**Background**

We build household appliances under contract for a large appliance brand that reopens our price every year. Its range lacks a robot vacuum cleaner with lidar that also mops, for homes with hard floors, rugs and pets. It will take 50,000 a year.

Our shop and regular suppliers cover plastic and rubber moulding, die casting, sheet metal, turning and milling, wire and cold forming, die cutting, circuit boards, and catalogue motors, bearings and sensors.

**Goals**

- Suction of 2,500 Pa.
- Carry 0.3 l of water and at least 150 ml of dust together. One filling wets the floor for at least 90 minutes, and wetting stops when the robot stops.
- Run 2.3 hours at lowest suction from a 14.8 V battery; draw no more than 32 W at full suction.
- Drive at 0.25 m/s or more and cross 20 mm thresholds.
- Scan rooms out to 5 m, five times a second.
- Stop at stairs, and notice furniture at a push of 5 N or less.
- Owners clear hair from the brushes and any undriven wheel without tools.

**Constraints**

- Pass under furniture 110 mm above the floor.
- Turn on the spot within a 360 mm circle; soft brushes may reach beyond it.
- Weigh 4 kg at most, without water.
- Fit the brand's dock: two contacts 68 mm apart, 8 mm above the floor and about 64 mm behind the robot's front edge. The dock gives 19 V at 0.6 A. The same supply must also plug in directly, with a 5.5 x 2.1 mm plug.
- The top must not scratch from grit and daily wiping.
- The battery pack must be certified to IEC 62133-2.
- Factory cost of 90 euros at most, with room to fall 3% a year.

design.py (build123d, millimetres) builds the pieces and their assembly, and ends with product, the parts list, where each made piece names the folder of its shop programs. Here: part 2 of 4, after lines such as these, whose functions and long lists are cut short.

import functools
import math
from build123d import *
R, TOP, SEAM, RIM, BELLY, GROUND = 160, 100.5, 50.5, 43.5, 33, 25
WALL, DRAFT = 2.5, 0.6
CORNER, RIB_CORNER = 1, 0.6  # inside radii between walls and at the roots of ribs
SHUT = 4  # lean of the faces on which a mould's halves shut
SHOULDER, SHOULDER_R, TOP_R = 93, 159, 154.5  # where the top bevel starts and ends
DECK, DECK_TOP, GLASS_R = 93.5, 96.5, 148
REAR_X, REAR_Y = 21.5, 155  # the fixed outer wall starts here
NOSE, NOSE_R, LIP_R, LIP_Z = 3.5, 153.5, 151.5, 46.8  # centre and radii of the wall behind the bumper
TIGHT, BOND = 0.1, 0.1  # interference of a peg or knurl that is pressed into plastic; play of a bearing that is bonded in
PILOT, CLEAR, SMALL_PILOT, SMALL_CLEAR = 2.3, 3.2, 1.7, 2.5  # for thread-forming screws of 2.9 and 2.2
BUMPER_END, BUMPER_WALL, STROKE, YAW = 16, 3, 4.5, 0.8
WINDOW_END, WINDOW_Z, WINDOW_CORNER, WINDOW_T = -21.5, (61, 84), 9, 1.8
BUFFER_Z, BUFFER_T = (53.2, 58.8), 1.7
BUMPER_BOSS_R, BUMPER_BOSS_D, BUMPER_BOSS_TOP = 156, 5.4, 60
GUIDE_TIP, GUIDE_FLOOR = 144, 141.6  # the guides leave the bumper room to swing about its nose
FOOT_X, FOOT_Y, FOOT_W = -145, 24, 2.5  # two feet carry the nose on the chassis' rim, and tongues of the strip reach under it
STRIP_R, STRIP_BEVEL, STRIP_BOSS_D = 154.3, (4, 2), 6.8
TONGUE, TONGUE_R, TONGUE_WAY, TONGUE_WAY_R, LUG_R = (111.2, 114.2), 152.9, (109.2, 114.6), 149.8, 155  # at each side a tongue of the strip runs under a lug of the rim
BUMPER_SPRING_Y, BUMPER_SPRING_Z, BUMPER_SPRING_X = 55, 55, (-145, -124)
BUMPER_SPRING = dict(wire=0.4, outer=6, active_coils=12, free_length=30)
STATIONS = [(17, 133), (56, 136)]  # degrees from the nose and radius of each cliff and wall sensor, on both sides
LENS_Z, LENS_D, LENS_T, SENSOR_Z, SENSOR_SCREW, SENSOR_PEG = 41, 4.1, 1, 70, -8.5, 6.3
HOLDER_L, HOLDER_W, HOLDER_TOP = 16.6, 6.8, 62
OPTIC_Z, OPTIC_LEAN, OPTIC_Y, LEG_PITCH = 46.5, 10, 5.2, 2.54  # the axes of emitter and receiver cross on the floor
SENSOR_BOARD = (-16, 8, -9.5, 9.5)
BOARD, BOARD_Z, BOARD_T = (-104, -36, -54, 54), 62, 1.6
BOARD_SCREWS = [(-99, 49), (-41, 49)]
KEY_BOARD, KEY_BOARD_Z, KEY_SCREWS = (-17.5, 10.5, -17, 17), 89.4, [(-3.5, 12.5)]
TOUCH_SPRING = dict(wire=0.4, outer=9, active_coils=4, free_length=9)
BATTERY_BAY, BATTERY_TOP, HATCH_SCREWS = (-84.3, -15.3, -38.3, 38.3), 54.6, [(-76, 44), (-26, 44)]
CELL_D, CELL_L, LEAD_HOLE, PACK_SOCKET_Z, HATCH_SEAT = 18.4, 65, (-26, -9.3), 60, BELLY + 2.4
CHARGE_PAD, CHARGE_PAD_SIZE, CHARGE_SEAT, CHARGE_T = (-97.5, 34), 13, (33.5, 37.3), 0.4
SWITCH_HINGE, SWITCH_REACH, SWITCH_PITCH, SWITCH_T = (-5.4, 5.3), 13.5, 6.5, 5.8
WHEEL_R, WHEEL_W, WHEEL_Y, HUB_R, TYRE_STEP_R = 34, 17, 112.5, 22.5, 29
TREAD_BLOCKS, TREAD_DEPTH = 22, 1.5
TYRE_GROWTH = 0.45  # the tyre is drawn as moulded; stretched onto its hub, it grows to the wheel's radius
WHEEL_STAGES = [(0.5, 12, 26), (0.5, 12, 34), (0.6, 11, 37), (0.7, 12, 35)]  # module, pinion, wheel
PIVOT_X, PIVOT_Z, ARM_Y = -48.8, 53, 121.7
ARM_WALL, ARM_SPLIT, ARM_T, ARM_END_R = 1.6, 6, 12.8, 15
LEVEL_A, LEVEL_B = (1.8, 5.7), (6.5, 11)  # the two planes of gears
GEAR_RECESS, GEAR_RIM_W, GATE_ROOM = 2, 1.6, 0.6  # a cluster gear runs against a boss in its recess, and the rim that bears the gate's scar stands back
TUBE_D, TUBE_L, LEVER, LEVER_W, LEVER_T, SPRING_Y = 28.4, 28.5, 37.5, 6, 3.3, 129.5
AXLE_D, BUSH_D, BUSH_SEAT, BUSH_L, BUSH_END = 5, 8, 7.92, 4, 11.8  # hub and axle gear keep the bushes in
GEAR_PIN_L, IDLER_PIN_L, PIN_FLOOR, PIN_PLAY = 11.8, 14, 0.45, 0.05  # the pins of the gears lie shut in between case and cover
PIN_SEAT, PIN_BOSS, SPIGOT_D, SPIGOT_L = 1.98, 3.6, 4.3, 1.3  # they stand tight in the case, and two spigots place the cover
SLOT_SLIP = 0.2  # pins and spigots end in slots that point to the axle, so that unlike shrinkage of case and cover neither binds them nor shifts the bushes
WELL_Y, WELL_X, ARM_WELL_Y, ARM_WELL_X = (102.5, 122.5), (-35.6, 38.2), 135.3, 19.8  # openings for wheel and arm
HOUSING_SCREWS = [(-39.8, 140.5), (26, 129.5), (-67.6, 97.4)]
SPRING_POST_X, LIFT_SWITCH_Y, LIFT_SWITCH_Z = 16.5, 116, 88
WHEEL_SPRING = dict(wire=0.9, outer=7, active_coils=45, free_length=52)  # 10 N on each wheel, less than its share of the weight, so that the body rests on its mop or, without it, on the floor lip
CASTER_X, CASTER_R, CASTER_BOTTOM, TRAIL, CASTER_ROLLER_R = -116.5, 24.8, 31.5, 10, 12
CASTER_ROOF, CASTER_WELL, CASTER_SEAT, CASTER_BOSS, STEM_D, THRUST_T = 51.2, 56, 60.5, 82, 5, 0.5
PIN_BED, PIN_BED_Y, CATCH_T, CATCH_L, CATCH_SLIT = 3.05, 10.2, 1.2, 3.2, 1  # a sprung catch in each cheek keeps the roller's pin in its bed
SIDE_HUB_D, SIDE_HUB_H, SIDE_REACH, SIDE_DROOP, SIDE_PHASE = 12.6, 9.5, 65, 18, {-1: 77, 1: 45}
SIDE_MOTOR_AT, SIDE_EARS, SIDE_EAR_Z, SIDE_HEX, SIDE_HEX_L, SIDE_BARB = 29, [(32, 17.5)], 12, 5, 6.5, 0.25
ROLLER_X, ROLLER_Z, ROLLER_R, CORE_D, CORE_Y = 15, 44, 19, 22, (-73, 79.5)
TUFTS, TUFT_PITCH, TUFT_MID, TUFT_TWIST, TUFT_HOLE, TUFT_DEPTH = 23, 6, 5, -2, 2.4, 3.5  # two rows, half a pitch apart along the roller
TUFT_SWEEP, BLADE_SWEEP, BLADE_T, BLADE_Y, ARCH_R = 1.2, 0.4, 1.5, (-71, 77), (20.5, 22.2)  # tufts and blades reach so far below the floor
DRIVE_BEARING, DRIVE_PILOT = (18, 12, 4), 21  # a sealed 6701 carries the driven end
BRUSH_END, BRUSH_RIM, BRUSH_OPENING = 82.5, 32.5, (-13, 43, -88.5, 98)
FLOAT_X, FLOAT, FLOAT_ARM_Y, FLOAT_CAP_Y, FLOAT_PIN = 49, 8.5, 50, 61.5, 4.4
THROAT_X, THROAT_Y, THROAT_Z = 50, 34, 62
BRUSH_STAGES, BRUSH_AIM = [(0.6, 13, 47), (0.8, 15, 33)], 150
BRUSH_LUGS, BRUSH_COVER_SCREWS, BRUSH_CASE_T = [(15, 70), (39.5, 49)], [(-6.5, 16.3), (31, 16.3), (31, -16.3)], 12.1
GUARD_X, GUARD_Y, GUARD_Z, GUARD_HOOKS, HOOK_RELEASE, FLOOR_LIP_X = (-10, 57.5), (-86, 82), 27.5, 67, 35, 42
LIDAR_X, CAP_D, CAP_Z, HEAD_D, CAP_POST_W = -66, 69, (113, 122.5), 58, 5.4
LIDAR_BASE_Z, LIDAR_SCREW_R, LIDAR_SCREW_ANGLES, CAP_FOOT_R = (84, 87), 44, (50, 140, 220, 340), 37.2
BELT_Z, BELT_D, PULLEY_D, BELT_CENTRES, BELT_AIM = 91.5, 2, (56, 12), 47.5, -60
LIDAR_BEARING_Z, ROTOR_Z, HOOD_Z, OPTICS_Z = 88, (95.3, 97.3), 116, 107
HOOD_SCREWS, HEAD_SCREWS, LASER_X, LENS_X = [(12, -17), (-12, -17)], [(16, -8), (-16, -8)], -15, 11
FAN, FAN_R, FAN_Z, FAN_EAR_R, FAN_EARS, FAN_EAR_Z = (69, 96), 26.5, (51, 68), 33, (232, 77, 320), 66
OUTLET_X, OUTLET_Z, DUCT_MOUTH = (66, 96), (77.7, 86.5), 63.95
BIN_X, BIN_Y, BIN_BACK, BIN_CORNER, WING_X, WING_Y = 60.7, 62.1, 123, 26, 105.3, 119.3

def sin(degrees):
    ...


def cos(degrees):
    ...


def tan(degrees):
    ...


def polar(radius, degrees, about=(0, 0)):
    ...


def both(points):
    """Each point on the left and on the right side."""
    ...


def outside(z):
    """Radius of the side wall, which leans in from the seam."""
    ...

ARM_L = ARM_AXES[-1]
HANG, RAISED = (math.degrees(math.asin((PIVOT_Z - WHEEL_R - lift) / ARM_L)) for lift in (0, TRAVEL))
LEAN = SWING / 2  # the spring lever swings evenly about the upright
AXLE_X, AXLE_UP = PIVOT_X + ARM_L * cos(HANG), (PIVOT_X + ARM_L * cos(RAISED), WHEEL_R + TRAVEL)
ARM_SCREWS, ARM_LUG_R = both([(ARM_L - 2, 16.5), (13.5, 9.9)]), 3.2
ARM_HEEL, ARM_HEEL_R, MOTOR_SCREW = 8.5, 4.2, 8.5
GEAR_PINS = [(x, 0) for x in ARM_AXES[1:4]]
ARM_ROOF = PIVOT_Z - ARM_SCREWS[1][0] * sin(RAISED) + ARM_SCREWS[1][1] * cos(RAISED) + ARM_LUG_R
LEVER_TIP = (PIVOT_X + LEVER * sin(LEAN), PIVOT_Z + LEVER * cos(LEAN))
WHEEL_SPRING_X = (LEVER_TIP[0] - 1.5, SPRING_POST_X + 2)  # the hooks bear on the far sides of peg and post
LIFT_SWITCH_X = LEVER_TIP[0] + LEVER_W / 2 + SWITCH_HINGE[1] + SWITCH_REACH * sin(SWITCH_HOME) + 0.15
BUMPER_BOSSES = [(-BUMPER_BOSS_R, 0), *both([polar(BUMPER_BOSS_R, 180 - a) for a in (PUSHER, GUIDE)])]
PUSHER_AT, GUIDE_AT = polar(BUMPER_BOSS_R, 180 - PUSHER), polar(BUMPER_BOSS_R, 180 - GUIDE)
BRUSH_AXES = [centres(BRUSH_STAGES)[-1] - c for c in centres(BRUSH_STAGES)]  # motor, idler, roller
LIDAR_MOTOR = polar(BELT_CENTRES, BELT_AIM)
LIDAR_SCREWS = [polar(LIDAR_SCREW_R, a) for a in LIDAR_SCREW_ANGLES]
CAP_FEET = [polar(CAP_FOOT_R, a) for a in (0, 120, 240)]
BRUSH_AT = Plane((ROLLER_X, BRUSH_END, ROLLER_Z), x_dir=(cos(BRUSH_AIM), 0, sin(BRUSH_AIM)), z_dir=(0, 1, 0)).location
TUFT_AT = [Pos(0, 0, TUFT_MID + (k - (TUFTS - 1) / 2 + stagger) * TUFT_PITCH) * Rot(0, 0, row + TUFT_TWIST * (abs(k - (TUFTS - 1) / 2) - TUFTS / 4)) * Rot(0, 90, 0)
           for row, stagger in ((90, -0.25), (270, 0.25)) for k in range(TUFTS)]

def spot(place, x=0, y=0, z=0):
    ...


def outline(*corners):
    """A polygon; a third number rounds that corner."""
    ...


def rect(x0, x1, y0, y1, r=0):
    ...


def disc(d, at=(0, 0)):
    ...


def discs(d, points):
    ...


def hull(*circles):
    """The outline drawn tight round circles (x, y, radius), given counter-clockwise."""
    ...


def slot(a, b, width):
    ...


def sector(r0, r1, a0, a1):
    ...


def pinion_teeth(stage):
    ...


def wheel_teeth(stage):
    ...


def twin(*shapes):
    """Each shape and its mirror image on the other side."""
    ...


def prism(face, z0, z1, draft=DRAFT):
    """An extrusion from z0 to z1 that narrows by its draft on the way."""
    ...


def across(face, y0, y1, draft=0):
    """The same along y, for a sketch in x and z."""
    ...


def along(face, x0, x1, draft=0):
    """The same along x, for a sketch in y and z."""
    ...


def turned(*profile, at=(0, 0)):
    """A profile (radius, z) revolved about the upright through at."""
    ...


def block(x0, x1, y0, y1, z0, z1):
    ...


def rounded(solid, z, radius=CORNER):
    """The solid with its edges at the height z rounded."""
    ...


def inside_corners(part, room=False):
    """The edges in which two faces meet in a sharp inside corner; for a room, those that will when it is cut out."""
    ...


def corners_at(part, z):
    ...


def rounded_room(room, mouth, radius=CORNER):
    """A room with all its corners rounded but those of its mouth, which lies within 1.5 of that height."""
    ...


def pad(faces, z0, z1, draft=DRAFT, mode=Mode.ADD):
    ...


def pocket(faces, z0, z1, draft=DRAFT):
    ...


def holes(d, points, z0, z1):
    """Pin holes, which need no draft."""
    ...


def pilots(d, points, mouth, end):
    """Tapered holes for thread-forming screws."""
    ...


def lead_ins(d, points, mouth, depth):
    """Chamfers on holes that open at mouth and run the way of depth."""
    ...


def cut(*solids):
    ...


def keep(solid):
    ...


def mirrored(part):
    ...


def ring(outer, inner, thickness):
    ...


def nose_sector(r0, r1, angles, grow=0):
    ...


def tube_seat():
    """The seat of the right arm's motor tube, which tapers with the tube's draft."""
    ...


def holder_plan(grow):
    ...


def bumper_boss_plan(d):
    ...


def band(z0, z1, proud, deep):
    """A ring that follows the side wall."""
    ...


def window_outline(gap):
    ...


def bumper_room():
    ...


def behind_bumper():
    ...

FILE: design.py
@functools.cache
def make_bumper():
    x0, in_wall = BUMPER_SPRING_X[0], lambda y: (-math.sqrt((R - BUMPER_WALL / 2) ** 2 - y ** 2), y)
    y0, y1 = BUMPER_SPRING_Y - 4.7, BUMPER_SPRING_Y + 4.7
    with BuildPart() as bumper:
        add(turned((0, SEAM), (R, SEAM), (SHOULDER_R, SHOULDER, 4), (TOP_R, TOP, 2), (0, TOP)))
        cut(bumper_room())
        pocket(disc(2 * GLASS_R + 5.6, (-2, 0)), DECK, TOP + 1, -DRAFT)  # clear of the glass through stroke and swing
        cut(behind_bumper())
        # Bosses, feet, spring seats and sensor openings
        pad(bumper_boss_plan(BUMPER_BOSS_D)[:3] + twin(rect(GUIDE_AT[0] - BUMPER_BOSS_D / 2, GUIDE_AT[0] + BUMPER_BOSS_D / 2, GUIDE_TIP, GUIDE_AT[1] + 2.4, 0.8)), BUMPER_BOSS_TOP, SEAM)
        pad(twin(rect(in_wall(FOOT_Y)[0], FOOT_X, FOOT_Y - FOOT_W / 2, FOOT_Y + FOOT_W / 2)), BUMPER_BOSS_TOP, SEAM)
        pad(twin(outline(in_wall(y0), (x0 + 2, y0), (x0 + 2, y1), in_wall(y1))), BUMPER_BOSS_TOP, SEAM + 1)  # they pass over the chassis' rim
        pocket(twin(rect(x0 - 0.05, x0 + 3, BUMPER_SPRING_Y - 3.3, BUMPER_SPRING_Y + 3.3)), SEAM + 0.5, BUMPER_SPRING_Z + 3.2, 0.5)
        pilots(SMALL_PILOT, BUMPER_BOSSES, SEAM, BUMPER_BOSS_TOP - 1.3)
        cut(band(WINDOW_Z[0] - 1, WINDOW_Z[1] + 1, 2, WINDOW_T - 0.1) & window_outline(0))
        cut(band(WINDOW_Z[0] - 0.4, WINDOW_Z[0] + 1, 2, WINDOW_T - 0.1) & block(-R - 5, 0, -6.5, 6.5, SEAM, TOP))  # room for the scar of the window's gate
        (_, front_y), (side_x, _) = (polar(R - 2, 180 - a) for a, _ in STATIONS)
        cut(*twin(along(rect(front_y - 11, front_y + 11, WINDOW_Z[0] + 4, WINDOW_Z[1] - 3, 2), -R - 5, -R + 20, 1),
                  across(rect(side_x - 10, side_x + 10, WINDOW_Z[0] + 4, WINDOW_Z[1] - 3, 2), 145, 115, 1)))
    return bumper.part


def window_end_bevels():
    """Bevels behind the window's ends, on whose leaning edges the mould shuts."""
    x = WINDOW_END - 0.1
    y = math.sqrt((outside(WINDOW_Z[0]) - WINDOW_T + 0.1) ** 2 - x ** 2)
    return twin(prism(outline((x - 20, -1), (x + 3, -1), (x + 3, y + 3), (x - 20, y - 20)), WINDOW_Z[0], TOP, -3))


def make_bumper_window():
    with BuildPart() as window:
        add(band(WINDOW_Z[0] - 1, WINDOW_Z[1] + 1, 0.1, WINDOW_T - 0.1))
        keep(window_outline(0.15))
        pad(rect(-R - 10, WINDOW_END - 0.16, -R - 10, R + 10), WINDOW_Z[0], TOP, mode=Mode.INTERSECT)
        cut(*window_end_bevels())
    return window.part


def make_buffer():
    z0, z1 = BUFFER_Z
    with BuildPart() as buffer:
        add(turned((outside(z0), z0), (outside(z0) + BUFFER_T, z0, 0.6), (outside(z1) + BUFFER_T, z1, 0.6), (outside(z1), z1)))
        pad(rect(-R - 10, WINDOW_END, -R - 10, R + 10), z0, z1 + 1, mode=Mode.INTERSECT)
    return buffer.part


def strip_bosses():
    return [prism(face, RIM - 1, SEAM + 1) for face in bumper_boss_plan(STRIP_BOSS_D)]


def strip_clearance():
    """The room that the strip leaves to the chassis; its four tongues reach under the rim and hold the bumper down."""
    end = BUMPER_END
    with BuildPart() as room:
        pad(disc(2 * STRIP_R), RIM - 1, SEAM + 1, -DRAFT)
        pocket(twin(rect(-R, FOOT_X, FOOT_Y - 3, FOOT_Y + 3), nose_sector(TONGUE_R, R, TONGUE)), RIM - 1, SEAM + 1)
        pad(outline((end, -R - 10), (R + 10, -R - 10), (R + 10, R + 10), (end, R + 10), (end, REAR_Y + 0.5), (end - 8, REAR_Y - 9.5), (end - 8, 9.5 - REAR_Y), (end, -REAR_Y - 0.5)),
            RIM - 1, SEAM + 1, -DRAFT)
        cut(*strip_bosses())
    return room.part


def strip_skin():
    """The bevel rides up on a sill."""
    run, rise = STRIP_BEVEL
    return turned((0, RIM), (R - 0.3 - run, RIM, 3), (R - 0.3, RIM + rise, 0.8), (R - 0.1, SEAM - 0.3), (R - 0.5, SEAM), (0, SEAM))


def make_bumper_strip():
    flange = LIP_Z - 0.3
    with BuildPart() as strip:
        add(strip_skin())
        cut(prism(disc(2 * (R - BUMPER_WALL)), flange, SEAM + 1, -DRAFT).cut(*strip_bosses()), strip_clearance())
        pocket(bumper_boss_plan(4.6), RIM - 1, SEAM - 2)
        pocket(rect(-R - 1, 2.8 - R, -5.5, 5.5), SEAM - 0.2, SEAM + 1, 0)  # room for the scar of the bumper's gate
        pocket(rect(0.7 - R, 2.8 - R, -5.5, 5.5), SEAM - GATE_ROOM, SEAM, 0)
        holes(SMALL_CLEAR, BUMPER_BOSSES, RIM, SEAM)
    return strip.part


def make_battery_hatch():
    x0, x1, y0, y1 = BATTERY_BAY
    with BuildPart() as hatch:
        pad([rect(x0 + 0.25, x1 - 0.25, y0 + 0.25, y1 - 0.25, 1.5)] + [rect(x - 5, x + 5, -y - 5, y + 5, 2) for x, y in HATCH_SCREWS], BELLY, BELLY + 2, 0)
        pad([rect(x0 + 2, x1 - 2, y - 0.7, y + 0.7) for y in (-CELL_D - 0.3, 0, CELL_D + 0.3)], BELLY + 2, BELLY + 4.3)  # ribs between the cells
        pad(discs(9.6, both(HATCH_SCREWS)), BELLY + 2, HATCH_SEAT + 2)
        pocket(discs(6.2, both(HATCH_SCREWS)), BELLY, HATCH_SEAT)  # the heads lie flush with the belly
        holes(CLEAR, both(HATCH_SCREWS), BELLY, HATCH_SEAT + 2)
    return hatch.part


def optic_y(z):
    """How far from the middle the axis of a cliff sensor's emitter or receiver lies at that height."""
    return (z - GROUND) * tan(OPTIC_LEAN)


LENS_AT, OPTIC_LEGS = both([(0, round(optic_y(LENS_Z + LENS_T), 1))]), both([(k * LEG_PITCH / 2, OPTIC_Y) for k in (-1, 1)])


def make_cliff_holder():
    """Black, with one channel and one window each for emitter and receiver; the wall between them reaches down past the windows."""
    seat, collar, wall = LENS_Z + LENS_T, OPTIC_Z + 3.4, LENS_AT[1][1] - 1.5
    with BuildPart() as holder:
        pad(holder_plan(0), LENS_Z, HOLDER_TOP, -DRAFT)
        pocket(twin(hull((0, wall + 1.9, 1.9), (0, OPTIC_Y - 0.4, 2.1))), collar, HOLDER_TOP + 1, -DRAFT)
        cut(*twin(Solid.make_loft([(Pos(0, 0, z) * slot((0, wall + 1.5), (0, optic_y(z) + 0.1), d)).outer_wire() for z, d in ((seat, 3), (collar, 3.25))], ruled=True)))
        holes(LENS_D + 0.1, LENS_AT, LENS_Z, seat)
    return holder.part


def make_cliff_lens():
    with BuildPart() as lens:
        pad(disc(LENS_D), 0, LENS_T, 0)
    return lens.part


CHARGE_BEND, CHARGE_TAB, CHARGE_TIP = 0.4, 4.4, 1.5


def make_charging_pad(turned_over=True):
    """A plate under the belly whose two tabs pass through the floor and are bent over it."""
    t, r, half, high = CHARGE_T, CHARGE_BEND, CHARGE_PAD_SIZE / 2, CHARGE_SEAT[1] - CHARGE_SEAT[0]
    top = high - r + math.pi / 2 * (r + 0.38 * t) + CHARGE_TIP
    tip = [(half, high + t, r + t), (half - t - r - CHARGE_TIP, high + t), (half - t - r - CHARGE_TIP, high), (half - t, high, r)] if turned_over else [(half, top), (half - t, top)]
    leg = [(half, -t, r + t), *tip, (half - t, 0, r)]
    with BuildPart() as plate:
        add(along(outline(*leg, *[(-y, *rest) for y, *rest in reversed(leg)]), -CHARGE_TAB / 2, CHARGE_TAB / 2))
        pad(rect(-half, half, 1.5 - half, half - 1.5, 1), -t, 0, 0)
    return plate.part


def circuit_board(plan, bores):
    with BuildPart() as board:
        pad(rect(*plan, 2), 0, BOARD_T, 0)
        for d, points in bores:
            holes(d, points, 0, BOARD_T)
    return board.part


def make_main_board():
    return circuit_board(BOARD, [(CLEAR, both(BOARD_SCREWS))])


def make_sensor_board():
    return circuit_board(SENSOR_BOARD, [(SMALL_CLEAR, [(SENSOR_SCREW, 0)]), (1.4, [(SENSOR_PEG, 0)]), (0.9, OPTIC_LEGS)])


def make_key_board():
    return circuit_board(KEY_BOARD, [(SMALL_CLEAR, both(KEY_SCREWS))])


def coil_spring(sizes, length):
    return ring(sizes["outer"], sizes["outer"] - 2 * sizes["wire"], length)


def make_touch_spring():  # the electrode from a key's pad to the glass
    return coil_spring(TOUCH_SPRING, DECK_TOP - KEY_BOARD_Z - BOARD_T)


def make_bumper_spring():
    return coil_spring(BUMPER_SPRING, BUMPER_SPRING_X[1] - BUMPER_SPRING_X[0])


# Wheel modules: the left arm is drawn, with y up

def arm_outline(inset=0):
    return hull((0, -ARM_HEEL, ARM_HEEL_R - inset), (ARM_L, 0, ARM_END_R - inset), (0, ARM_HEEL, ARM_HEEL_R - inset), (0, 0, 6 - inset))

def arm_half(outer, inner):
    """Wall, rim and screw bosses of one half of the gear case, from the joint to its outer and inner face."""
    pad([arm_outline()] + discs(2 * ARM_LUG_R, ARM_SCREWS[:2]), *sorted((outer, ARM_SPLIT)))
    cut(rounded(prism(arm_outline(ARM_WALL - 0.1), ARM_SPLIT, inner).cut(*[prism(f, inner, ARM_SPLIT) for f in discs(6.2, ARM_SCREWS)]).solid(), inner, RIB_CORNER))


@functools.cache
def make_left_gear_case():
    tip = polar(LEVER, 90 + HANG - LEAN)
    with BuildPart() as case:
        arm_half(0, ARM_WALL)
        # Motor tube, spring lever and bush seat
        pad(disc(TUBE_D), 0, -TUBE_L)
        add(prism(disc(TUBE_D), 0, ARM_WALL, 0).cut(prism(arm_outline(0.5), -1, 3, 0)))
        pocket(disc(24.6), 0, -TUBE_L, -0.5)
        add(prism(slot(polar(ARM_HEEL + 2, 90 + HANG - LEAN), tip, LEVER_W), 0, LEVER_T).cut(prism(arm_outline(0.5), -1, 5, 0)))
        pad(disc(3.1, tip), 1, SPRING_Y - ARM_Y + 3.5)
        pad(disc(BUSH_D + 3.6, (ARM_L, 0)), 0.5, -BUSH_L - 1)
        fillet(corners_at(case.part, 0).sort_by(Axis.X)[-1], RIB_CORNER)
        holes(BUSH_SEAT, [(ARM_L, 0)], -1, -BUSH_L - 1)
        holes(AXLE_COLLAR_D + 0.5, [(ARM_L, 0)], -2, ARM_WALL)
        holes(6.5, [(0, 0)], 0, ARM_WALL)
        holes(2.2, both([(0, MOTOR_SCREW)]), 0, ARM_WALL)
        pad(discs(4.6, GEAR_PINS[::2]), ARM_WALL - 0.5, PIN_BOSS, 0)
        holes(PIN_SEAT, GEAR_PINS, PIN_FLOOR, PIN_BOSS)
        add([turned((0, ARM_SPLIT), (SPIGOT_D / 2, ARM_SPLIT), (SPIGOT_D / 2, ARM_SPLIT + SPIGOT_L - 0.3), (SPIGOT_D / 2 - 0.3, ARM_SPLIT + SPIGOT_L), (0, ARM_SPLIT + SPIGOT_L), at=p) for p in ARM_SCREWS[:2]])
        holes(SMALL_PILOT, ARM_SCREWS, 0, ARM_SPLIT + SPIGOT_L)
    return case.part


def make_right_gear_case():
    return mirrored(make_left_gear_case())


def pin_slot(pin, width):
    return slot((pin[0] - SLOT_SLIP, pin[1]), (pin[0] + SLOT_SLIP, pin[1]), width)


def make_gear_cover():
    inner, boss = ARM_T - ARM_WALL, ARM_T - PIN_BOSS
    with BuildPart() as cover:
        arm_half(ARM_T, inner)
        pad(disc(BUSH_D + 3.2, (ARM_L, 0)), ARM_T - 0.5, BUSH_END - BUSH_L)
        holes(BUSH_SEAT, [(ARM_L, 0)], BUSH_END - BUSH_L, BUSH_END)
        pad(disc(5, GEAR_PINS[1]), inner + 0.5, boss, 0)
        for pin, mouth in zip(GEAR_PINS, (inner, boss, inner)):
            pocket(pin_slot(pin, 2 + PIN_PLAY), mouth, PIN_FLOOR + GEAR_PIN_L + PIN_PLAY, 0)
            pocket(pin_slot(pin, 2.6 + PIN_PLAY), mouth, mouth + 0.3, 45)  # lead-in
        pocket([slot((x, y - SLOT_SLIP), (x, y + SLOT_SLIP), SPIGOT_D + PIN_PLAY) for x, y in ARM_SCREWS[:2]], ARM_SPLIT, ARM_SPLIT + SPIGOT_L + 0.2, 0)
        add(turned((3, ARM_T), (3.3, ARM_T + 0.3), (4.2, ARM_T + 0.3), (4.5, ARM_T), at=(ARM_L, 0)))  # bead round the axle's end
        holes(SMALL_CLEAR, ARM_SCREWS, ARM_SPLIT, ARM_T)
        holes(4.4, ARM_SCREWS, ARM_T - 2.6, ARM_T)
    return cover.part


def make_motor_pinion():
    with BuildPart() as pinion:
        pad(pinion_teeth(WHEEL_STAGES[0]), LEVEL_A[0], LEVEL_B[0], 0)
        pad(disc(4.4), LEVEL_B[0], LEVEL_B[0] + 1.1, 0)  # it stops on the shaft's end
        holes(1.95, [(0, 0)], 0, LEVEL_B[0])
        lead_ins(1.95, [(0, 0)], LEVEL_A[0], 0.3)
    return pinion.part


def gear_rim(stage):
    """Radius of the middle of the rim under a wheel's teeth."""
    return stage[0] * (stage[2] / 2 - 1.55) - GEAR_RIM_W / 2


def cluster_gear(wheel, pinion, wheel_z, pinion_z, pin):
    """The wheel of one stage and the pinion of the next in one moulding, cored from the wheel's free face to sit over the boss of its pin."""
    free, joint, way = (*wheel_z, 1) if wheel_z[0] < pinion_z[0] else (*reversed(wheel_z), -1)
    with BuildPart() as gear:
        pad(wheel_teeth(wheel), free + way * GATE_ROOM, joint, 0)
        pad(pinion_teeth(pinion), *pinion_z, 0)
        holes(2 * gear_rim(wheel) - GEAR_RIM_W, [(0, 0)], free, free + way * GEAR_RECESS)
        holes(pin + 0.1, [(0, 0)], 0, 20)
    return gear.part


def make_first_gear():
    return cluster_gear(*WHEEL_STAGES[0:2], LEVEL_A, (LEVEL_A[1], LEVEL_B[1]), 2)


def make_second_gear():
    return cluster_gear(*WHEEL_STAGES[1:3], LEVEL_B, (LEVEL_A[0], LEVEL_B[0]), 2)


def make_third_gear():
    return cluster_gear(*WHEEL_STAGES[2:4], LEVEL_A, (LEVEL_A[1], LEVEL_B[1]), 2)


AXLE_GEAR_Z, AXLE_HUB_Z = (LEVEL_A[0], BUSH_END - BUSH_L - 0.2), (-11.6, -BUSH_L - 1.2)  # the axle's two knurled seats
AXLE_GEAR_D, AXLE_HUB_D, AXLE_COLLAR_D, AXLE_PLAY = 5.3, 4.5, 6.4, 0.04
AXLE_COLLAR_Z = AXLE_GEAR_Z[0] - 1.2


def make_axle_gear():
    with BuildPart() as gear:
        pad(wheel_teeth(WHEEL_STAGES[3]), *LEVEL_B, 0)
        holes(19, [(0, 0)], AXLE_GEAR_Z[1], ARM_T)
        pad(disc(8.6), LEVEL_B[0], AXLE_GEAR_Z[0])
        holes(AXLE_GEAR_D - 0.08, [(0, 0)], 0, ARM_T)
        lead_ins(AXLE_GEAR_D - 0.08, [(0, 0)], AXLE_GEAR_Z[0], 0.3)
    return gear.part


def axle_profile():
    """Radius and z along the axle, from the hub's end; the gear stops on a collar."""
    hub, journal, seat, collar, end = AXLE_HUB_D / 2, (AXLE_D - AXLE_PLAY) / 2, AXLE_GEAR_D / 2, AXLE_COLLAR_D / 2, BUSH_END - 0.2
    return [(hub - 0.4, AXLE_HUB_Z[0]), (hub, AXLE_HUB_Z[0] + 0.4), (hub, AXLE_HUB_Z[1]), (journal, AXLE_HUB_Z[1]), (journal, AXLE_COLLAR_Z), (collar, AXLE_COLLAR_Z), (collar, AXLE_GEAR_Z[0]),
            (seat, AXLE_GEAR_Z[0]), (seat, AXLE_GEAR_Z[1] - 0.5), (journal, AXLE_GEAR_Z[1]), (journal, end - 0.4), (journal - 0.4, end)]


def make_wheel_axle():
    profile = axle_profile()
    with BuildPart() as axle:
        add(turned((0, profile[0][1]), *profile, (0, profile[-1][1])))
    return axle.part


WHEEL_FACE = WHEEL_Y + WHEEL_W / 2 - ARM_Y
WHEEL_BACK = WHEEL_FACE - WHEEL_W


def make_wheel_hub():
    face, back, seat = WHEEL_FACE, WHEEL_BACK, AXLE_HUB_Z[1]
    with BuildPart() as hub:
        add(turned((0, back), (4.4, back), (4.6, seat - 2, CORNER), (8.4, seat - 2, CORNER), (8.6, face - 2.4, CORNER), (HUB_R - 2.2, face - 2.4, CORNER), (HUB_R - 2, back), (HUB_R - 0.2, back),
                   (HUB_R, face), (0, face)))
        pad([Rot(0, 0, a) * rect(3.5, HUB_R - 1, -0.85, 0.85) for a in range(0, 360, 60)], face - 2, back + 2)
        fillet(inside_corners(hub.part), RIB_CORNER)
        cut(turned((0, face), (6.7, face), (6.5, seat, RIB_CORNER), (0, seat)))
        holes(AXLE_HUB_D - 0.08, [(0, 0)], back, 0)
        pocket(disc(AXLE_HUB_D + 0.8), back, AXLE_HUB_Z[0] + 0.5, 1)
    return hub.part


def make_tyre():
    tread = WHEEL_R - TYRE_GROWTH
    pitch, middle, root = 360 / TREAD_BLOCKS, WHEEL_FACE - WHEEL_W / 2, tread - TREAD_DEPTH
    with BuildPart() as tyre:
        add(turned((HUB_R - 0.8, WHEEL_BACK), (root, WHEEL_BACK), (root, WHEEL_FACE), (TYRE_STEP_R, WHEEL_FACE), (TYRE_STEP_R - 0.5, WHEEL_FACE - 0.8), (HUB_R - 0.6, WHEEL_FACE - 0.8)))
        for row, edge in enumerate((WHEEL_FACE, WHEEL_BACK)):
            pad([sector(root - 1, tread, pitch * (k + row / 2 - 0.2), pitch * (k + row / 2 + 0.2)) for k in range(TREAD_BLOCKS)], middle, edge, 0)
    return tyre.part


def well_section(wall):
    """Side view of the room for the raised wheel, or of the housing round it."""
    r, front, ledge = WHEEL_R + 0.9 + wall, AXLE_UP[0] - WHEEL_R - 1.2 - wall, LIFT_SWITCH_Z - 1.5 + wall
    centre = AXLE_UP[0], AXLE_UP[1] - 0.5
    corner = math.degrees(math.asin((ledge - centre[1]) / r))
    with BuildSketch() as section:
        with BuildLine():
            arc = CenterArc(centre, r, 4, 176 - corner)
            Polyline(arc @ 1, (front + 0.4, ledge), (front, PIVOT_Z - 1), (WELL_X[1] + wall, PIVOT_Z - 1), arc @ 0)
        make_face()
    return section.face()


def wheel_housing_skin():
    """The right wheel housing as a solid."""
    with BuildPart() as skin:
        add(across(well_section(1.5), 90, 140) & prism(rect(-50, 50, WELL_Y[0] - 1.8, WELL_Y[1] + 1.9), PIVOT_Z, DECK_TOP - 0.1))
        add(prism(rect(PIVOT_X, ARM_WELL_X + 1.9, WELL_Y[1] - 3, ARM_WELL_Y + 2.1), PIVOT_Z, ARM_ROOF + 1.7) & prism(rect(LEVER_TIP[0] + LEVER_W / 2 + 0.7, R, 0, R), ARM_ROOF + 1.7, PIVOT_Z, -SHUT))
        fillet(inside_corners(skin.part).filter_by_position(Axis.X, AXLE_UP[0] - WHEEL_R, R), CORNER)
        add(across(disc(TUBE_D + 3.8, (PIVOT_X, PIVOT_Z)), 80, 130) & prism(rect(-80, 0, 94, ARM_Y - 0.15), PIVOT_Z, TOP, SHUT))
    return skin.part


@functools.cache
def make_right_wheel_housing():
    (ax, ay), (bx, by), _ = HOUSING_SCREWS
    with BuildPart() as housing:
        add(wheel_housing_skin())
        pad(discs(6.4, HOUSING_SCREWS) + [rect(ax + 1, ax + 7, ARM_WELL_Y + 0.6, ay - 1.5), rect(ARM_WELL_X + 1, bx - 2, by - 1, by + 1)], PIVOT_Z, PIVOT_Z + 9)
        pad(rect(WELL_X[1] + 0.5, WELL_X[1] + 2, WHEEL_Y - 5, WHEEL_Y + 5), PIVOT_Z, PIVOT_Z + 2, 0)  # land for the gate
        pad(disc(4, (SPRING_POST_X, SPRING_Y)), ARM_ROOF + 1, DECK - 0.5)  # spring post, with a rib under the spring's hook
        pad(rect(SPRING_POST_X - 8, SPRING_POST_X, SPRING_Y - 0.8, SPRING_Y + 0.8), ARM_ROOF + 1, LEVER_TIP[1] - WHEEL_SPRING["outer"] / 2 - 0.4)
        pad(discs(2 + TIGHT, [(LIFT_SWITCH_X, LIFT_SWITCH_Y + k * SWITCH_PITCH / 2) for k in (-1, 1)]), LIFT_SWITCH_Z - 1, LIFT_SWITCH_Z + SWITCH_T, 0)
        cut(rounded_room(across(well_section(0), 90, 140) & prism(rect(-50, 50, *WELL_Y), PIVOT_Z - 1, TOP), PIVOT_Z, CORNER), tube_seat())
        cut(rounded_room(prism(rect(PIVOT_X - 20, ARM_WELL_X, ARM_Y - 1, ARM_WELL_Y + 0.2), PIVOT_Z - 1, ARM_ROOF), PIVOT_Z, RIB_CORNER) & prism(rect(-R, R, ARM_Y - 0.2, R), PIVOT_Z - 1, TOP))
        pilots(PILOT, HOUSING_SCREWS, PIVOT_Z, PIVOT_Z + 9)
    return housing.part


def make_left_wheel_housing():
    return mirrored(make_right_wheel_housing())


def make_wheel_spring():
    return coil_spring(WHEEL_SPRING, WHEEL_SPRING_X[1] - WHEEL_SPRING_X[0])


# Caster, about its swivel axis

CASTER_AXLE_Z = GROUND + CASTER_ROLLER_R


def caster_pin_seats():
    """The pin snaps up past two nibs at each end, so that a hand pulls the roller out to free it of hair."""
    z = CASTER_AXLE_Z
    way_in = outline((TRAIL - 2.3, z - 6), (TRAIL + 2.3, z - 6), (TRAIL + 1.3, z - 1.3), (TRAIL + 1.3, z), (TRAIL - 1.3, z), (TRAIL - 1.3, z - 1.3))
    return [across(face, -PIN_BED_Y, PIN_BED_Y) for face in (way_in, disc(PIN_BED, (TRAIL, z)))]


def caster_catch_slits():
    """They free the front nibs, which spring aside; the rear nibs are solid and take the knocks."""
    z, back, r = CASTER_AXLE_Z, TRAIL - PIN_BED / 2, CATCH_SLIT / 2
    ahead, behind, root = back - CATCH_T - r, back + r, z + CATCH_L - r
    slits = hull((ahead, z - 7, r + 0.1), (ahead, root, r)), slot((behind, z), (behind, root), CATCH_SLIT)
    beside = hull((PIN_BED_Y - r, z - 7, r + 0.1), (PIN_BED_Y - r, root, r))
    return twin(*[across(face, 0, PIN_BED_Y - r) for face in slits], along(beside, ahead, behind))


def make_caster_fork():
    z, r, axle = CASTER_BOTTOM, CASTER_R, CASTER_AXLE_Z
    in_wall = turned((0, z + 1), (7.6, z + 1), (15.5, z + 7.8), (r - 0.9, z + 12.6), (r - 0.2, z + 15), (r - 0.2, TOP), (0, TOP))
    cheek = across(outline((TRAIL - 10, axle + 6), (TRAIL - 4.5, z + 1, 2), (TRAIL + 4.5, z + 1, 2), (TRAIL + 10, axle + 6)), 0, r)
    with BuildPart() as fork:
        add(turned((0, z), (8, z), (16, z + 7), (r - 0.2, z + 12, 2), (r, z + 15.5), (r - 1.7, z + 15.5), (r - 1.8, z + 13.1), (15, z + 8.5), (7.3, z + 1.8), (0, z + 1.8)))
        # Box round the roller, cheeks and boss
        add([prism(f, z + 1, top) & in_wall for f, top in ((rect(TRAIL - 15.9, TRAIL + 14.4, -9.5, 9.5, 6.5), CASTER_ROOF + 1.8), (rect(TRAIL - 5, TRAIL + 3.5, -11.6, 11.6), axle + 4.5))])
        add(twin((prism(rect(TRAIL - 11, TRAIL + 11, 7, 11.6), axle + 7, z) & cheek) - in_wall))
        pad(disc(STEM_D + 4.4), CASTER_ROOF + 1, CASTER_SEAT - THRUST_T)
        pocket(rect(TRAIL - 14.1, TRAIL + 12.8, -7.5, 7.5, 4.5), z - 1, CASTER_ROOF)
        holes(STEM_D + 0.22, [(0, 0)], CASTER_ROOF, STEM_KNURL[1] + 0.5)  # two seats, one for the stem's knurl and one for its shank
        holes(STEM_D - 0.08, [(0, 0)], CASTER_ROOF, CASTER_SEAT)
        cut(*caster_pin_seats(), *caster_catch_slits())
    return fork.part


def make_caster_roller():
    r, half = CASTER_ROLLER_R, 6.9
    with BuildPart() as roller:
        with BuildSketch(Plane.XZ):
            with BuildLine():
                ThreePointArc((r - 2.5, -half), (r, 0), (r - 2.5, half))
                Polyline((r - 2.5, half), (1.6, half), (1.6, -half), (r - 2.5, -half))
            make_face()
        revolve(axis=Axis.Z)
        cut(*[turned((3.7, way), (r - 3.8, way), (r - 3.7, way * half), (3.5, way * half)) for way in (-1, 1)])
    return roller.part


STEM_KNURL, STEM_GROOVE = (CASTER_ROOF + 0.4, CASTER_ROOF + 4.2), (CASTER_BOSS + 0.1, CASTER_BOSS + 0.9)


def stem_profile():
    """Radius and z along the stem, from the head: knurled seat, journal and the groove for a DIN 6799 clip."""
    head, seat, journal, groove, end = STEM_D / 2 + 0.9, STEM_D / 2 + 0.15, STEM_D / 2, 2, STEM_GROOVE[1] + 1.5
    return [(head, CASTER_ROOF - 1), (head, CASTER_ROOF), (seat, CASTER_ROOF), (seat, STEM_KNURL[1]), (journal, STEM_KNURL[1] + 0.4), (journal, STEM_GROOVE[0]), (groove, STEM_GROOVE[0]),
            (groove, STEM_GROOVE[1]), (journal, STEM_GROOVE[1]), (journal, end - 0.4), (journal - 0.4, end)]


def make_caster_stem():
    profile = stem_profile()
    with BuildPart() as stem:
        add(turned((0, profile[0][1]), *profile, (0, profile[-1][1])))
    return stem.part


# Side brushes, about the top of the hub

SIDE_ARM_ROOT, SIDE_ARM_R, SIDE_TUFT_START = -2.6, 20, 11
SIDE_ARM_AT = [Rot(0, 0, a) * Pos(0, 0, SIDE_ARM_ROOT) * Rot(0, 90 + SIDE_DROOP, 0) for a in (0, 120, 240)]  # z runs along each arm


def hexagon(flats):
    return outline(*[polar(flats / 2 / cos(30), a) for a in range(0, 360, 60)])


def make_side_bristles():
    with BuildPart() as bundle:
        add(turned((0, SIDE_TUFT_START), (1.3, SIDE_TUFT_START), (1.3, 22), (2.7, SIDE_REACH / cos(SIDE_DROOP), 1.2), (0, SIDE_REACH / cos(SIDE_DROOP))))
    return bundle.part


def make_side_brush_hub():
    """Soft, so that its arms bend up on the floor with their bristles and its socket stretches over the barb of the shaft."""
    r = SIDE_HUB_D / 2
    with BuildPart() as hub:
        add(turned((0, 0), (r - 0.2, 0), (r, SIDE_ARM_ROOT - r * tan(SIDE_DROOP)), (r - 0.6, -SIDE_HUB_H, 2), (0, -SIDE_HUB_H)))
        add([arm * prism(disc(4.4), 4, 23, 0) for arm in SIDE_ARM_AT])
        keep(turned((0, 1), (SIDE_ARM_R - 0.4, 1), (SIDE_ARM_R, SIDE_ARM_ROOT - SIDE_ARM_R * tan(SIDE_DROOP)), (SIDE_ARM_R - 0.4, -20), (0, -20)))
        cut(*[arm * prism(disc(2.6), SIDE_TUFT_START, 22, 0) for arm in SIDE_ARM_AT])
        pocket(hexagon(SIDE_HEX + 0.06), 1, -SIDE_HUB_H, 0)
        lead_ins(SIDE_HEX, [(0, 0)], 0, -0.9)
        pocket(disc(7), -SIDE_HUB_H - 0.5, 0.1 - SIDE_HEX_L)  # for the shaft's barb
    return hub.part


def make_felt_washer():
    return ring(12, 6, 1)


# Main brush

def arch(r, lean):
    """Side view of the roller's room or of the housing round it."""
    with BuildSketch() as section:
        with BuildLine():
            arc = CenterArc((ROLLER_X, ROLLER_Z), r, 0, 180)
            Polyline(arc @ 1, (ROLLER_X - r - lean, BRUSH_RIM), (ROLLER_X + r + lean, BRUSH_RIM), arc @ 0)
        make_face()
    return section.face()


def both_ways(faces, middle, top, bottom):
    """Pads that are drafted up and down from a parting line."""
    pad(faces, middle, top)
    pad(faces, middle, bottom)


def throat_plan(grow):
    return rect(-THROAT_Y - grow, THROAT_Y + grow, ROLLER_Z - grow, THROAT_Z + grow, 3 + grow)


HOOK_X = (ROLLER_X - ROLLER_R - 4, ROLLER_X + ROLLER_R + 4)  # outer faces of the ledges that the guard's hooks catch


def throat_bore():
    return along(throat_plan(-1.7), THROAT_X, ROLLER_X, DRAFT)


def cap_slot():
    return prism(rect(ROLLER_X - 5.2, ROLLER_X + 5.2, -BRUSH_END - 1, 4 - BRUSH_END), BRUSH_RIM, ROLLER_Z + 5.1)


def drive_bores():
    """For the gear case's pilot and its two screws."""
    return [across(disc(DRIVE_PILOT + 0.2, (ROLLER_X, ROLLER_Z)), BRUSH_END - 3, BRUSH_END), *[across(disc(SMALL_PILOT, lug), BRUSH_END - 6.5, BRUSH_END) for lug in BRUSH_LUGS]]


@functools.cache
def make_brush_housing():
    r, back = ARCH_R[1], ROLLER_X + ARCH_R[1]
    with BuildPart() as housing:
        both_ways(rect(-20, 50, -BRUSH_END, BRUSH_END + 5), ROLLER_Z, TOP, BRUSH_RIM)
        keep(across(arch(r, -0.15), -BRUSH_END - 1, BRUSH_END))
        add(prism(rect(ROLLER_X, THROAT_X + 5, -THROAT_Y, THROAT_Y), ROLLER_Z, THROAT_Z) & along(throat_plan(0), ROLLER_X, THROAT_X))
        add(across(outline((back - 1, ROLLER_Z - 2), (back - 0.1, ROLLER_Z - 2), (back, ROLLER_Z, CORNER), (back + 2, ROLLER_Z + 0.1), (back - 1, ROLLER_Z + 1)), 3 - THROAT_Y, THROAT_Y - 3))  # cove under the throat
        pad(twin(rect(HOOK_X[0], HOOK_X[1], GUARD_HOOKS - 6, GUARD_HOOKS + 6)), ROLLER_Z, BRUSH_RIM)
        add(twin(*[across(outline((x, ROLLER_Z), (x + way * 1.5, ROLLER_Z), (x + way * 1.5, ROLLER_Z + 1.5 * tan(HOOK_RELEASE))), GUARD_HOOKS - 6, GUARD_HOOKS + 6) for x, way in zip(HOOK_X, (1, -1))]))
        both_ways(twin(rect(ROLLER_X + r - 1.5, FLOAT_X + 4, FLOAT_ARM_Y, FLOAT_ARM_Y + 2.8)), ROLLER_Z, ROLLER_Z + 4.5, ROLLER_Z - 4.5)  # pivot arms
        add(twin(across(disc(FLOAT_PIN, (FLOAT_X, ROLLER_Z)), FLOAT_ARM_Y + 1, FLOAT_ARM_Y + 7)))
        pad(twin(rect(BRUSH_OPENING[0] - 3.2, ROLLER_X - r + 1.5, 49, 55)), ROLLER_Z, ROLLER_Z + 2.5)  # feet
        for x, z in BRUSH_LUGS:  # for the gear case
            add(prism(rect(min(x - 2.4, ROLLER_X + ROLLER_R), x + 2.4, BRUSH_END - 8, BRUSH_END + 5), ROLLER_Z, z + 2.4) & block(0, 50, 0, BRUSH_END, 0, TOP))
        cut(rounded_room(across(arch(ARCH_R[0], 0.15), -90, 90) & prism(rect(-20, 50, 2.1 - BRUSH_END, BRUSH_END - 1.8), BRUSH_RIM, TOP), BRUSH_RIM))
        cut(throat_bore(), cap_slot(), *drive_bores())
    return housing.part


BRUSH_EARS = [spot(BRUSH_AT.inverse(), x, BRUSH_END, z)[:2] for x, z in BRUSH_LUGS]


def brush_case_outline(inset=0):
    motor, idler, roller = BRUSH_AXES
    return hull((idler, 0, 17 - inset), (motor, 0, 13 - inset), (idler, 0, 17 - inset), (roller, 0, 16 - inset))


def make_brush_gear_case():
    motor, idler, _ = BRUSH_AXES
    with BuildPart() as case:
        pad([brush_case_outline()] + discs(5.4, BRUSH_COVER_SCREWS), 0, BRUSH_CASE_T)
        pad([hull((*ear, 3.6), (*[0.55 * v for v in ear], 6)) for ear in BRUSH_EARS], 0, 2, 0)
        pad(disc(DRIVE_PILOT), 0, 1.3 - DRIVE_BEARING[2], 0)
        pocket(brush_case_outline(1.9), 2, BRUSH_CASE_T, -DRAFT)
        holes(DRIVE_BEARING[0] + BOND, [(0, 0)], 2 - DRIVE_BEARING[2], 2)
        holes(DRIVE_BEARING[0] - 2, [(0, 0)], -3, 2)
        holes(3 + PIN_PLAY, [(idler, 0)], PIN_FLOOR, 2)
        holes(10.1, [(motor, 0)], 0, 2)
        holes(2.8, both([(motor, 8)]), 0, 2)
        holes(SMALL_CLEAR, BRUSH_EARS, 0, 2)
        pilots(SMALL_PILOT, BRUSH_COVER_SCREWS, BRUSH_CASE_T, 2)
    return case.part


def make_brush_gear_cover():
    z0, z1, boss = BRUSH_CASE_T, BRUSH_CASE_T + 1.9, BRUSH_B[1] - GEAR_RECESS + 0.2
    with BuildPart() as cover:
        pad([brush_case_outline(0.1)] + discs(5.4, BRUSH_COVER_SCREWS), z0, z1, 0)
        holes(6.2, [(0, 0)], z0, z1)
        holes(4, [(BRUSH_AXES[0], 0)], z0, z0 + GATE_ROOM)  # room for the scar of the pinion's gate
        pad(disc(6, (BRUSH_AXES[1], 0)), z1, z1 + 1.3, 5)
        pad(disc(6, (BRUSH_AXES[1], 0)), z0, boss, 5)
        holes(3 + PIN_PLAY, [(BRUSH_AXES[1], 0)], boss, PIN_FLOOR + IDLER_PIN_L + PIN_PLAY)
        lead_ins(3 + PIN_PLAY, [(BRUSH_AXES[1], 0)], boss, 0.3)
        holes(SMALL_CLEAR, BRUSH_COVER_SCREWS, z0, z1)
    return cover.part


BRUSH_A, BRUSH_B, BRUSH_SHAFT_L, DRIVE_SQUARE = (2.3, 7.3), (7.7, 11.8), 10.8, 7


def make_brush_pinion():
    with BuildPart() as pinion:
        pad(pinion_teeth(BRUSH_STAGES[0]), BRUSH_B[0] - 1.2, BRUSH_B[1], 0)
        holes(2.25, [(0, 0)], 0, BRUSH_SHAFT_L)  # it stops on the shaft's end
        lead_ins(2.25, [(0, 0)], BRUSH_B[0] - 1.2, 0.3)
    return pinion.part


def make_brush_idler():
    return cluster_gear(*BRUSH_STAGES, BRUSH_B, (BRUSH_A[0], BRUSH_B[0]), 3)


def square(size):
    return rect(-size / 2, size / 2, -size / 2, size / 2, 1)


def make_roller_gear():
    hub = (DRIVE_BEARING[1] + TIGHT) / 2
    with BuildPart() as gear:
        pad(wheel_teeth(BRUSH_STAGES[1]), *BRUSH_A, 0)
        cut(prism(disc(19.5), BRUSH_A[1], BRUSH_A[0] + 2.4, 0))
        pad(disc(DRIVE_BEARING[1] + 2), BRUSH_A[0], 2, 0)
        add(turned((0, BRUSH_A[0]), (hub, BRUSH_A[0]), (hub, -2.1), (hub - 0.4, -2.5), (0, -2.5)))
        pad(disc(6.8), BRUSH_A[0], BRUSH_CASE_T - 0.3, 1)
        pad(disc(6), BRUSH_CASE_T - 0.3, BRUSH_CASE_T + 1.9, 0)
        pocket(square(DRIVE_SQUARE + 0.3), -2.5, BRUSH_A[0] - 0.3)
        pocket(disc(3), BRUSH_CASE_T + 1.9, BRUSH_A[0] + 2, 1)
    return gear.part


def make_roller_core(drilled=True):
    """Hollow, with a thick wall under each row of tufts, whose holes are blind, and a groove for each blade."""
    (z0, z1), r = CORE_Y, CORE_D / 2
    floor = r - TUFT_DEPTH
    with BuildPart() as core:
        add(turned((0, z1), (r, z1), (r, z0), (9.8, z0), ((19 + BOND) / 2, z0 + 0.5), ((19 + BOND) / 2, z0 + 5), (0, z0 + 5)))
        cut(turned((0, z0), (8.7, z0), (8.7, z0 + 5), (7.3, z1 - 3.5), (0, z1 - 2.2)) & prism(rect(-r, r, 1.6 - floor, floor - 1.6), z0 + 5, z1, 0.5))
        pad([Rot(0, 0, a) * rect(r - 1, r + 2.5, -BLADE_T / 2 - 1.3, BLADE_T / 2 + 1.3) for a in (0, 180)], BLADE_Y[0] - 1.3, BLADE_Y[1] + 1.3, 0)
        pocket([Rot(0, 0, a) * rect(r, r + 3, -BLADE_T / 2 - 0.03, BLADE_T / 2 + 0.03) for a in (0, 180)], BLADE_Y[0] - 0.1, BLADE_Y[1] + 0.1, 0)
        pad(square(DRIVE_SQUARE), z1 - 0.5, z1 + 4.6)
        pocket(disc(3.4), z1 + 5, z1 + 0.5, 1)
        if drilled:
            cut(*[place * turned((0, floor - TUFT_HOLE / 2 * tan(31)), (TUFT_HOLE / 2, floor), (TUFT_HOLE / 2, CORE_D), (0, CORE_D)) for place in TUFT_AT])
    return core.part


def make_roller_blade():
    with BuildPart() as blade:
        pad(rect(CORE_D / 2, ROLLER_R + BLADE_SWEEP, *BLADE_Y, 0.5), 0, BLADE_T, 0)
    return blade.part


def make_roller_tuft():
    root, foot, tip = (TUFT_HOLE + 0.05) / 2, CORE_D / 2 - TUFT_DEPTH, ROLLER_R + TUFT_SWEEP
    with BuildPart() as tuft:
        add(turned((0, foot), (root, foot), (root, CORE_D / 2), (2.9, tip - 0.3), (0, tip)))
    return tuft.part


def make_roller_cap():
    z0 = CORE_Y[0]
    with BuildPart() as cap:
        add(turned((0, z0 - 2.5), (CORE_D / 2, z0 - 2.5), (CORE_D / 2, z0 - 0.5), (6.2, z0 - 0.5), (6.2, z0), (5 - BOND / 4, z0), (5 - BOND, z0 + 4.6), (4.6, z0 + 5), (0, z0 + 5)))
        pad(square(10), z0 - 2.5, -BRUSH_END - 0.5)
        pocket(disc(6), -BRUSH_END - 1, z0 + 3, 1)
    return cap.part


def hook_taper():
    """The sides of the guard's right hooks and of the windows under them."""
    return prism(rect(-20, 50, GUARD_HOOKS - 3.5, GUARD_HOOKS + 3.5), ROLLER_Z + 4, GUARD_Z - 1, -SHUT)


def hook_windows():
    """The room under each barb, open through the guard. The barb's underside slopes, so that a hand pulls the guard off."""
    z, rise = ROLLER_Z + 0.05, 2 * tan(HOOK_RELEASE)
    return twin(*[prism(rect(*sorted((x - way * 0.22, x + way * 3)), 0, R), GUARD_Z - 1, z + rise, 0.55)
                  & prism(rect(*sorted((x - way * 2, x + way * 0.65)), 0, R), z + rise, GUARD_Z - 1, -SHUT) & hook_taper()
                  & across(outline((x - way * 2, 0), (x + way * 2, 0), (x + way * 2, z + rise), (x - way * 2, z - rise)), 0, R) for x, way in zip(HOOK_X, (1, -1))])


GUARD_STEP = [(HOOK_X[1] + 2.5, BRUSH_RIM - 0.4), (HOOK_X[1] + 2, BRUSH_RIM)]  # the rear clears the belly as the housing rises


def make_brush_guard():
    (x0, x1), (y0, y1), z, top = GUARD_X, GUARD_Y, GUARD_Z, BRUSH_RIM
    with BuildPart() as guard:
        add(across(outline((x0, top), (x0 + 0.2, z + 2.5), (x0 + 4.5, z), (x1 - 7.5, z), (x1 - 3, z + 1), (x1, z + 3.6), (x1, GUARD_STEP[0][1]), *GUARD_STEP), y0 - 1, y1 + 1))
        pad(rect(x0 - 2, x1 + 2, y0, y1, 6), top + 0.01, z - 1, mode=Mode.INTERSECT)
        pocket([rect(ROLLER_X - ROLLER_R - 0.5, ROLLER_X + ROLLER_R + 1, 2 - BRUSH_END, BRUSH_END - 2.3), rect(FLOOR_LIP_X + 2.5, x1 - 5, y0 + 2, y1 - 2),
                rect(HOOK_X[1] - 0.6, FLOOR_LIP_X - 2.6, 8 - GUARD_HOOKS, GUARD_HOOKS - 8)], top + 1, z + 2)
        pocket(rect(ROLLER_X - 14.8, ROLLER_X + 18, CORE_Y[0] + 0.4, CORE_Y[1] - 1, 1.5), z - 1, z + 2.5, 0)
        pad(rect(ROLLER_X - 6, ROLLER_X + 6, CORE_Y[0] - 6.4, CORE_Y[0] - 2.8), z + 1, ROLLER_Z - 5.1)  # holds the roller's cap up and in
        for x, way in zip(HOOK_X, (1, -1)):
            hook = outline((x - way * 1.5, z + 3), (x - way * 1.35, ROLLER_Z + 3), (x - way * 0.3, ROLLER_Z + 3), (x + way * 0.6, ROLLER_Z + 1), (x + way * 0.6, z + 3))
            add(twin(across(hook, 50, 80) & hook_taper()))
        cut(*hook_windows())
        pocket(rect(FLOOR_LIP_X - 0.8, FLOOR_LIP_X + 0.8, y0 + 5, y1 - 5), z - 1, z + 2, 0)
    return guard.part


FLOOR_LIP_SECTION = [(-0.8, 2), (-0.8, 0), (-1.7, 0), (-0.3, GROUND - GUARD_Z), (0.3, GROUND - GUARD_Z), (1.7, 0), (0.8, 0), (0.8, 2)]
FLOOR_LIP_L = GUARD_Y[1] - GUARD_Y[0] - 10.4


def make_floor_lip():
    with BuildPart() as lip:
        pad(outline(*FLOOR_LIP_SECTION), 0, FLOOR_LIP_L, 0)
    return lip.part


# x, size over the throat and wall of each fold; the container presses the thin lip back by 1.5, and has 0.6 of play behind its latch
BELLOWS_FOLDS = [(THROAT_X - 4, -0.1, 1.4), (THROAT_X, -0.1, 1.4), (THROAT_X + 2.7, 2.3, 1.4), (THROAT_X + 5.6, -0.6, 1.4), (BIN_X + 1.7, 3.2, 1)]


def bellows_solid(outer):
    return Solid.make_loft([(Plane.YZ.offset(x).location * throat_plan(grow + outer * wall)).outer_wire() for x, grow, wall in BELLOWS_FOLDS], ruled=True)


def make_bellows():
    with BuildPart() as bellows:
        add(bellows_solid(outer=True))
        cut(bellows_solid(outer=False))
    return bellows.part


def make_pivot_cap():
    with BuildPart() as cap:
        pad(rect(-4.5, 4.5, FLOAT_ARM_Y + 3.3 - FLOAT_CAP_Y, 3.5, 1.5), 0, 2, 0)
        holes(CLEAR, [(0, 0)], 0, 2)
    return cap.part


# Lidar, about its axis

CAP_FOOT_TOP = DECK_TOP - 0.2


def cap_skin():
    r, top, foot = CAP_D / 2, CAP_Z[1], LIDAR_BASE_Z[1]
    return turned((0, top), (r - 3, top), (r - 0.1, top - 4, 3), (r + 0.25, foot), (0, foot))


def make_turret_cap():
    r, (z0, z1), foot, half = CAP_D / 2, CAP_Z, LIDAR_BASE_Z[1], CAP_POST_W / 2 - 0.1
    corner = [(half, z0 - 3), (half, z0 + 0.1, 2), (half + 3, z0 + 0.1), (half + 3, z0 + 1)]
    haunch = along(outline(*corner, *[(-y, *rest) for y, *rest in reversed(corner)]), r - 3.1, r + 1)
    with BuildPart() as cap:
        add(cap_skin())
        with BuildPart(mode=Mode.PRIVATE) as gaps:
            pad(disc(CAP_D + 10), z0, foot - 1, 0)
            pocket([Rot(0, 0, a) * rect(r - 3.2, r + 10, -CAP_POST_W / 2, CAP_POST_W / 2) for a in (0, 120, 240)], z0, foot - 2)
            cut(*[Rot(0, 0, a) * haunch for a in (0, 120, 240)])  # rounded corners of the windows
        cut(gaps.part, turned((0, z1 - 2), (r - 4.6, z1 - 2, 2), (r - 3.3, z1 - 4.5, 2), (r - 3.2, z0), (0, z0)))
        add([Rot(0, 0, a) * (prism(rect(r - 2, CAP_FOOT_R + 2.7, -CAP_POST_W / 2, CAP_POST_W / 2), z0, foot) & block(0, 50, -9, 9, foot, CAP_FOOT_TOP)) for a in (0, 120, 240)])  # feet
        pilots(SMALL_PILOT, CAP_FEET, foot, DECK_TOP)
    return cap.part


INDEX_R, INDEX_TEETH, LIDAR_SHAFT_L = 21.7, 15, 9
BEARING_CORNER = 0.3  # the most that the seat of a 6804 may have

def make_lidar_base():
    z0, z1 = LIDAR_BASE_Z
    with BuildPart() as base:
        pad([hull((0, 0, CAP_FOOT_R + 4), (*LIDAR_MOTOR, 15))] + discs(10, LIDAR_SCREWS), z0, z1, 0)
        add(turned((0, z1), (11.6, z1), (11.4, LIDAR_BEARING_Z), (10 - BOND / 2, LIDAR_BEARING_Z), (10 - BOND / 2, LIDAR_BEARING_Z + 2.9), (9.85, LIDAR_BEARING_Z + 6.8), (0, LIDAR_BEARING_Z + 6.8)))  # hub for a 6804 bearing
        pocket(disc(16.1), z1, ROTOR_Z[0], -0.9)
        holes(13, [(0, 0)], z0, z1)
        holes(6.1, [LIDAR_MOTOR], z0, z1)
        holes(2.2, [(LIDAR_MOTOR[0] + k * MOTOR_SCREW, LIDAR_MOTOR[1]) for k in (-1, 1)], z0, z1)
        holes(CLEAR, LIDAR_SCREWS, z0, z1)
        holes(SMALL_CLEAR, CAP_FEET, z0, z1)
        pad(rect(-3.2, 3.2, INDEX_R - 4.1, INDEX_R + 4.1), z1, z1 + 0.7, 0)  # fence round the index sensor
        pocket(rect(-2.05, 2.05, INDEX_R - 2.95, INDEX_R + 2.95), z1, z1 + 1, 0)
        holes(3, [(0, INDEX_R)], z0, z1)
    return base.part


def belt_groove(d):
    """A vee of 60 degrees in which the cord's middle lies on the diameter d."""
    floor = d / 2 - BELT_D / 2 - 0.1
    half = (BELT_D / 2 - (BELT_D / 2 + 0.1) * sin(30)) / cos(30)
    return [(floor + 2.1, BELT_Z + half + 2.1 * tan(30)), (floor, BELT_Z + half), (floor, BELT_Z - half), (floor + 2.1, BELT_Z - half - 2.1 * tan(30))]


def make_lidar_rotor():
    (z0, z1), r, low = ROTOR_Z, PULLEY_D[0] / 2 + 1, LIDAR_BEARING_Z
    with BuildPart() as rotor:
        add(turned((0, z1), (r - 0.05, z1), *belt_groove(PULLEY_D[0]), (r, low + 0.8), (r - 3.6, low + 0.8), (r - 3.7, z0, CORNER), (18.2, z0, CORNER), (18, low), (16.2, low), (16 + BOND / 2, low + 4.1), (16 + BOND / 2, low + 7, BEARING_CORNER),
                   (14.7, low + 7), (13.5, z0), (4.05, z0), (3.95, low), (0, low)))
        pad([sector(INDEX_R - 0.6, INDEX_R + 0.6, 360 * k / INDEX_TEETH, 360 * (k + (0.5 if k else 0.25)) / INDEX_TEETH) for k in range(INDEX_TEETH)], z0 + 0.5, low + 2.5, 1.2)  # a short tooth marks zero
        pad(discs(5, HOOD_SCREWS), z1 - 0.5, HOOD_Z)
        pad(discs(5, HEAD_SCREWS), z1 - 0.5, z1 + 4)
        fillet(corners_at(rotor.part, z1), CORNER)
        pilots(SMALL_PILOT, HOOD_SCREWS, HOOD_Z, HOOD_Z - 8)
        pilots(SMALL_PILOT, HEAD_SCREWS, z1 + 4, z0 + 1)
        pocket(disc(5), z1 + 1, low - 1)
    return rotor.part


def hood_apertures():
    low = ROTOR_Z[1] - 2
    return [across(hull((x, low, d / 2 + (OPTICS_Z - low) * sin(SHUT)), (x, OPTICS_Z, d / 2)), 10, HEAD_D) for x, d in ((LASER_X, 6), (LENS_X, 11))]


def make_lidar_hood():
    r, z0 = HEAD_D / 2, ROTOR_Z[1]
    with BuildPart() as hood:
        add(turned((0, HOOD_Z + 1.6), (r - 0.2, HOOD_Z + 1.6, 2), (r, z0), (0, z0)))
        cut(turned((0, z0), (r - 1.6, z0), (r - 1.8, HOOD_Z, 0.8), (0, HOOD_Z)))
        cut(*hood_apertures())
        holes(SMALL_CLEAR, HOOD_SCREWS, HOOD_Z, HOOD_Z + 2)
    return hood.part


def make_lidar_pulley():
    r = PULLEY_D[1] / 2 + 1
    with BuildPart() as pulley:
        add(turned((0, BELT_Z + 2.6), (r, BELT_Z + 2.6), *belt_groove(PULLEY_D[1]), (r, BELT_Z - 2.6), (0, BELT_Z - 2.6)))
        holes(1.95, [(0, 0)], BELT_Z - 2.6, LIDAR_BASE_Z[0] + LIDAR_SHAFT_L)  # it stops on the shaft's end
        lead_ins(1.95, [(0, 0)], BELT_Z - 2.6, 0.3)
    return pulley.part


# Fan duct, its seals and the pump's nozzle

DUCT_R, DUCT_SPLIT, DUCT_TOP = 17, OUTLET_Z[0] - 2.2, OUTLET_Z[1] + 2.2


def duct_bore():
    return across(rect(*OUTLET_X, *OUTLET_Z, 1), DUCT_MOUTH, FAN[1] + 8, DRAFT)
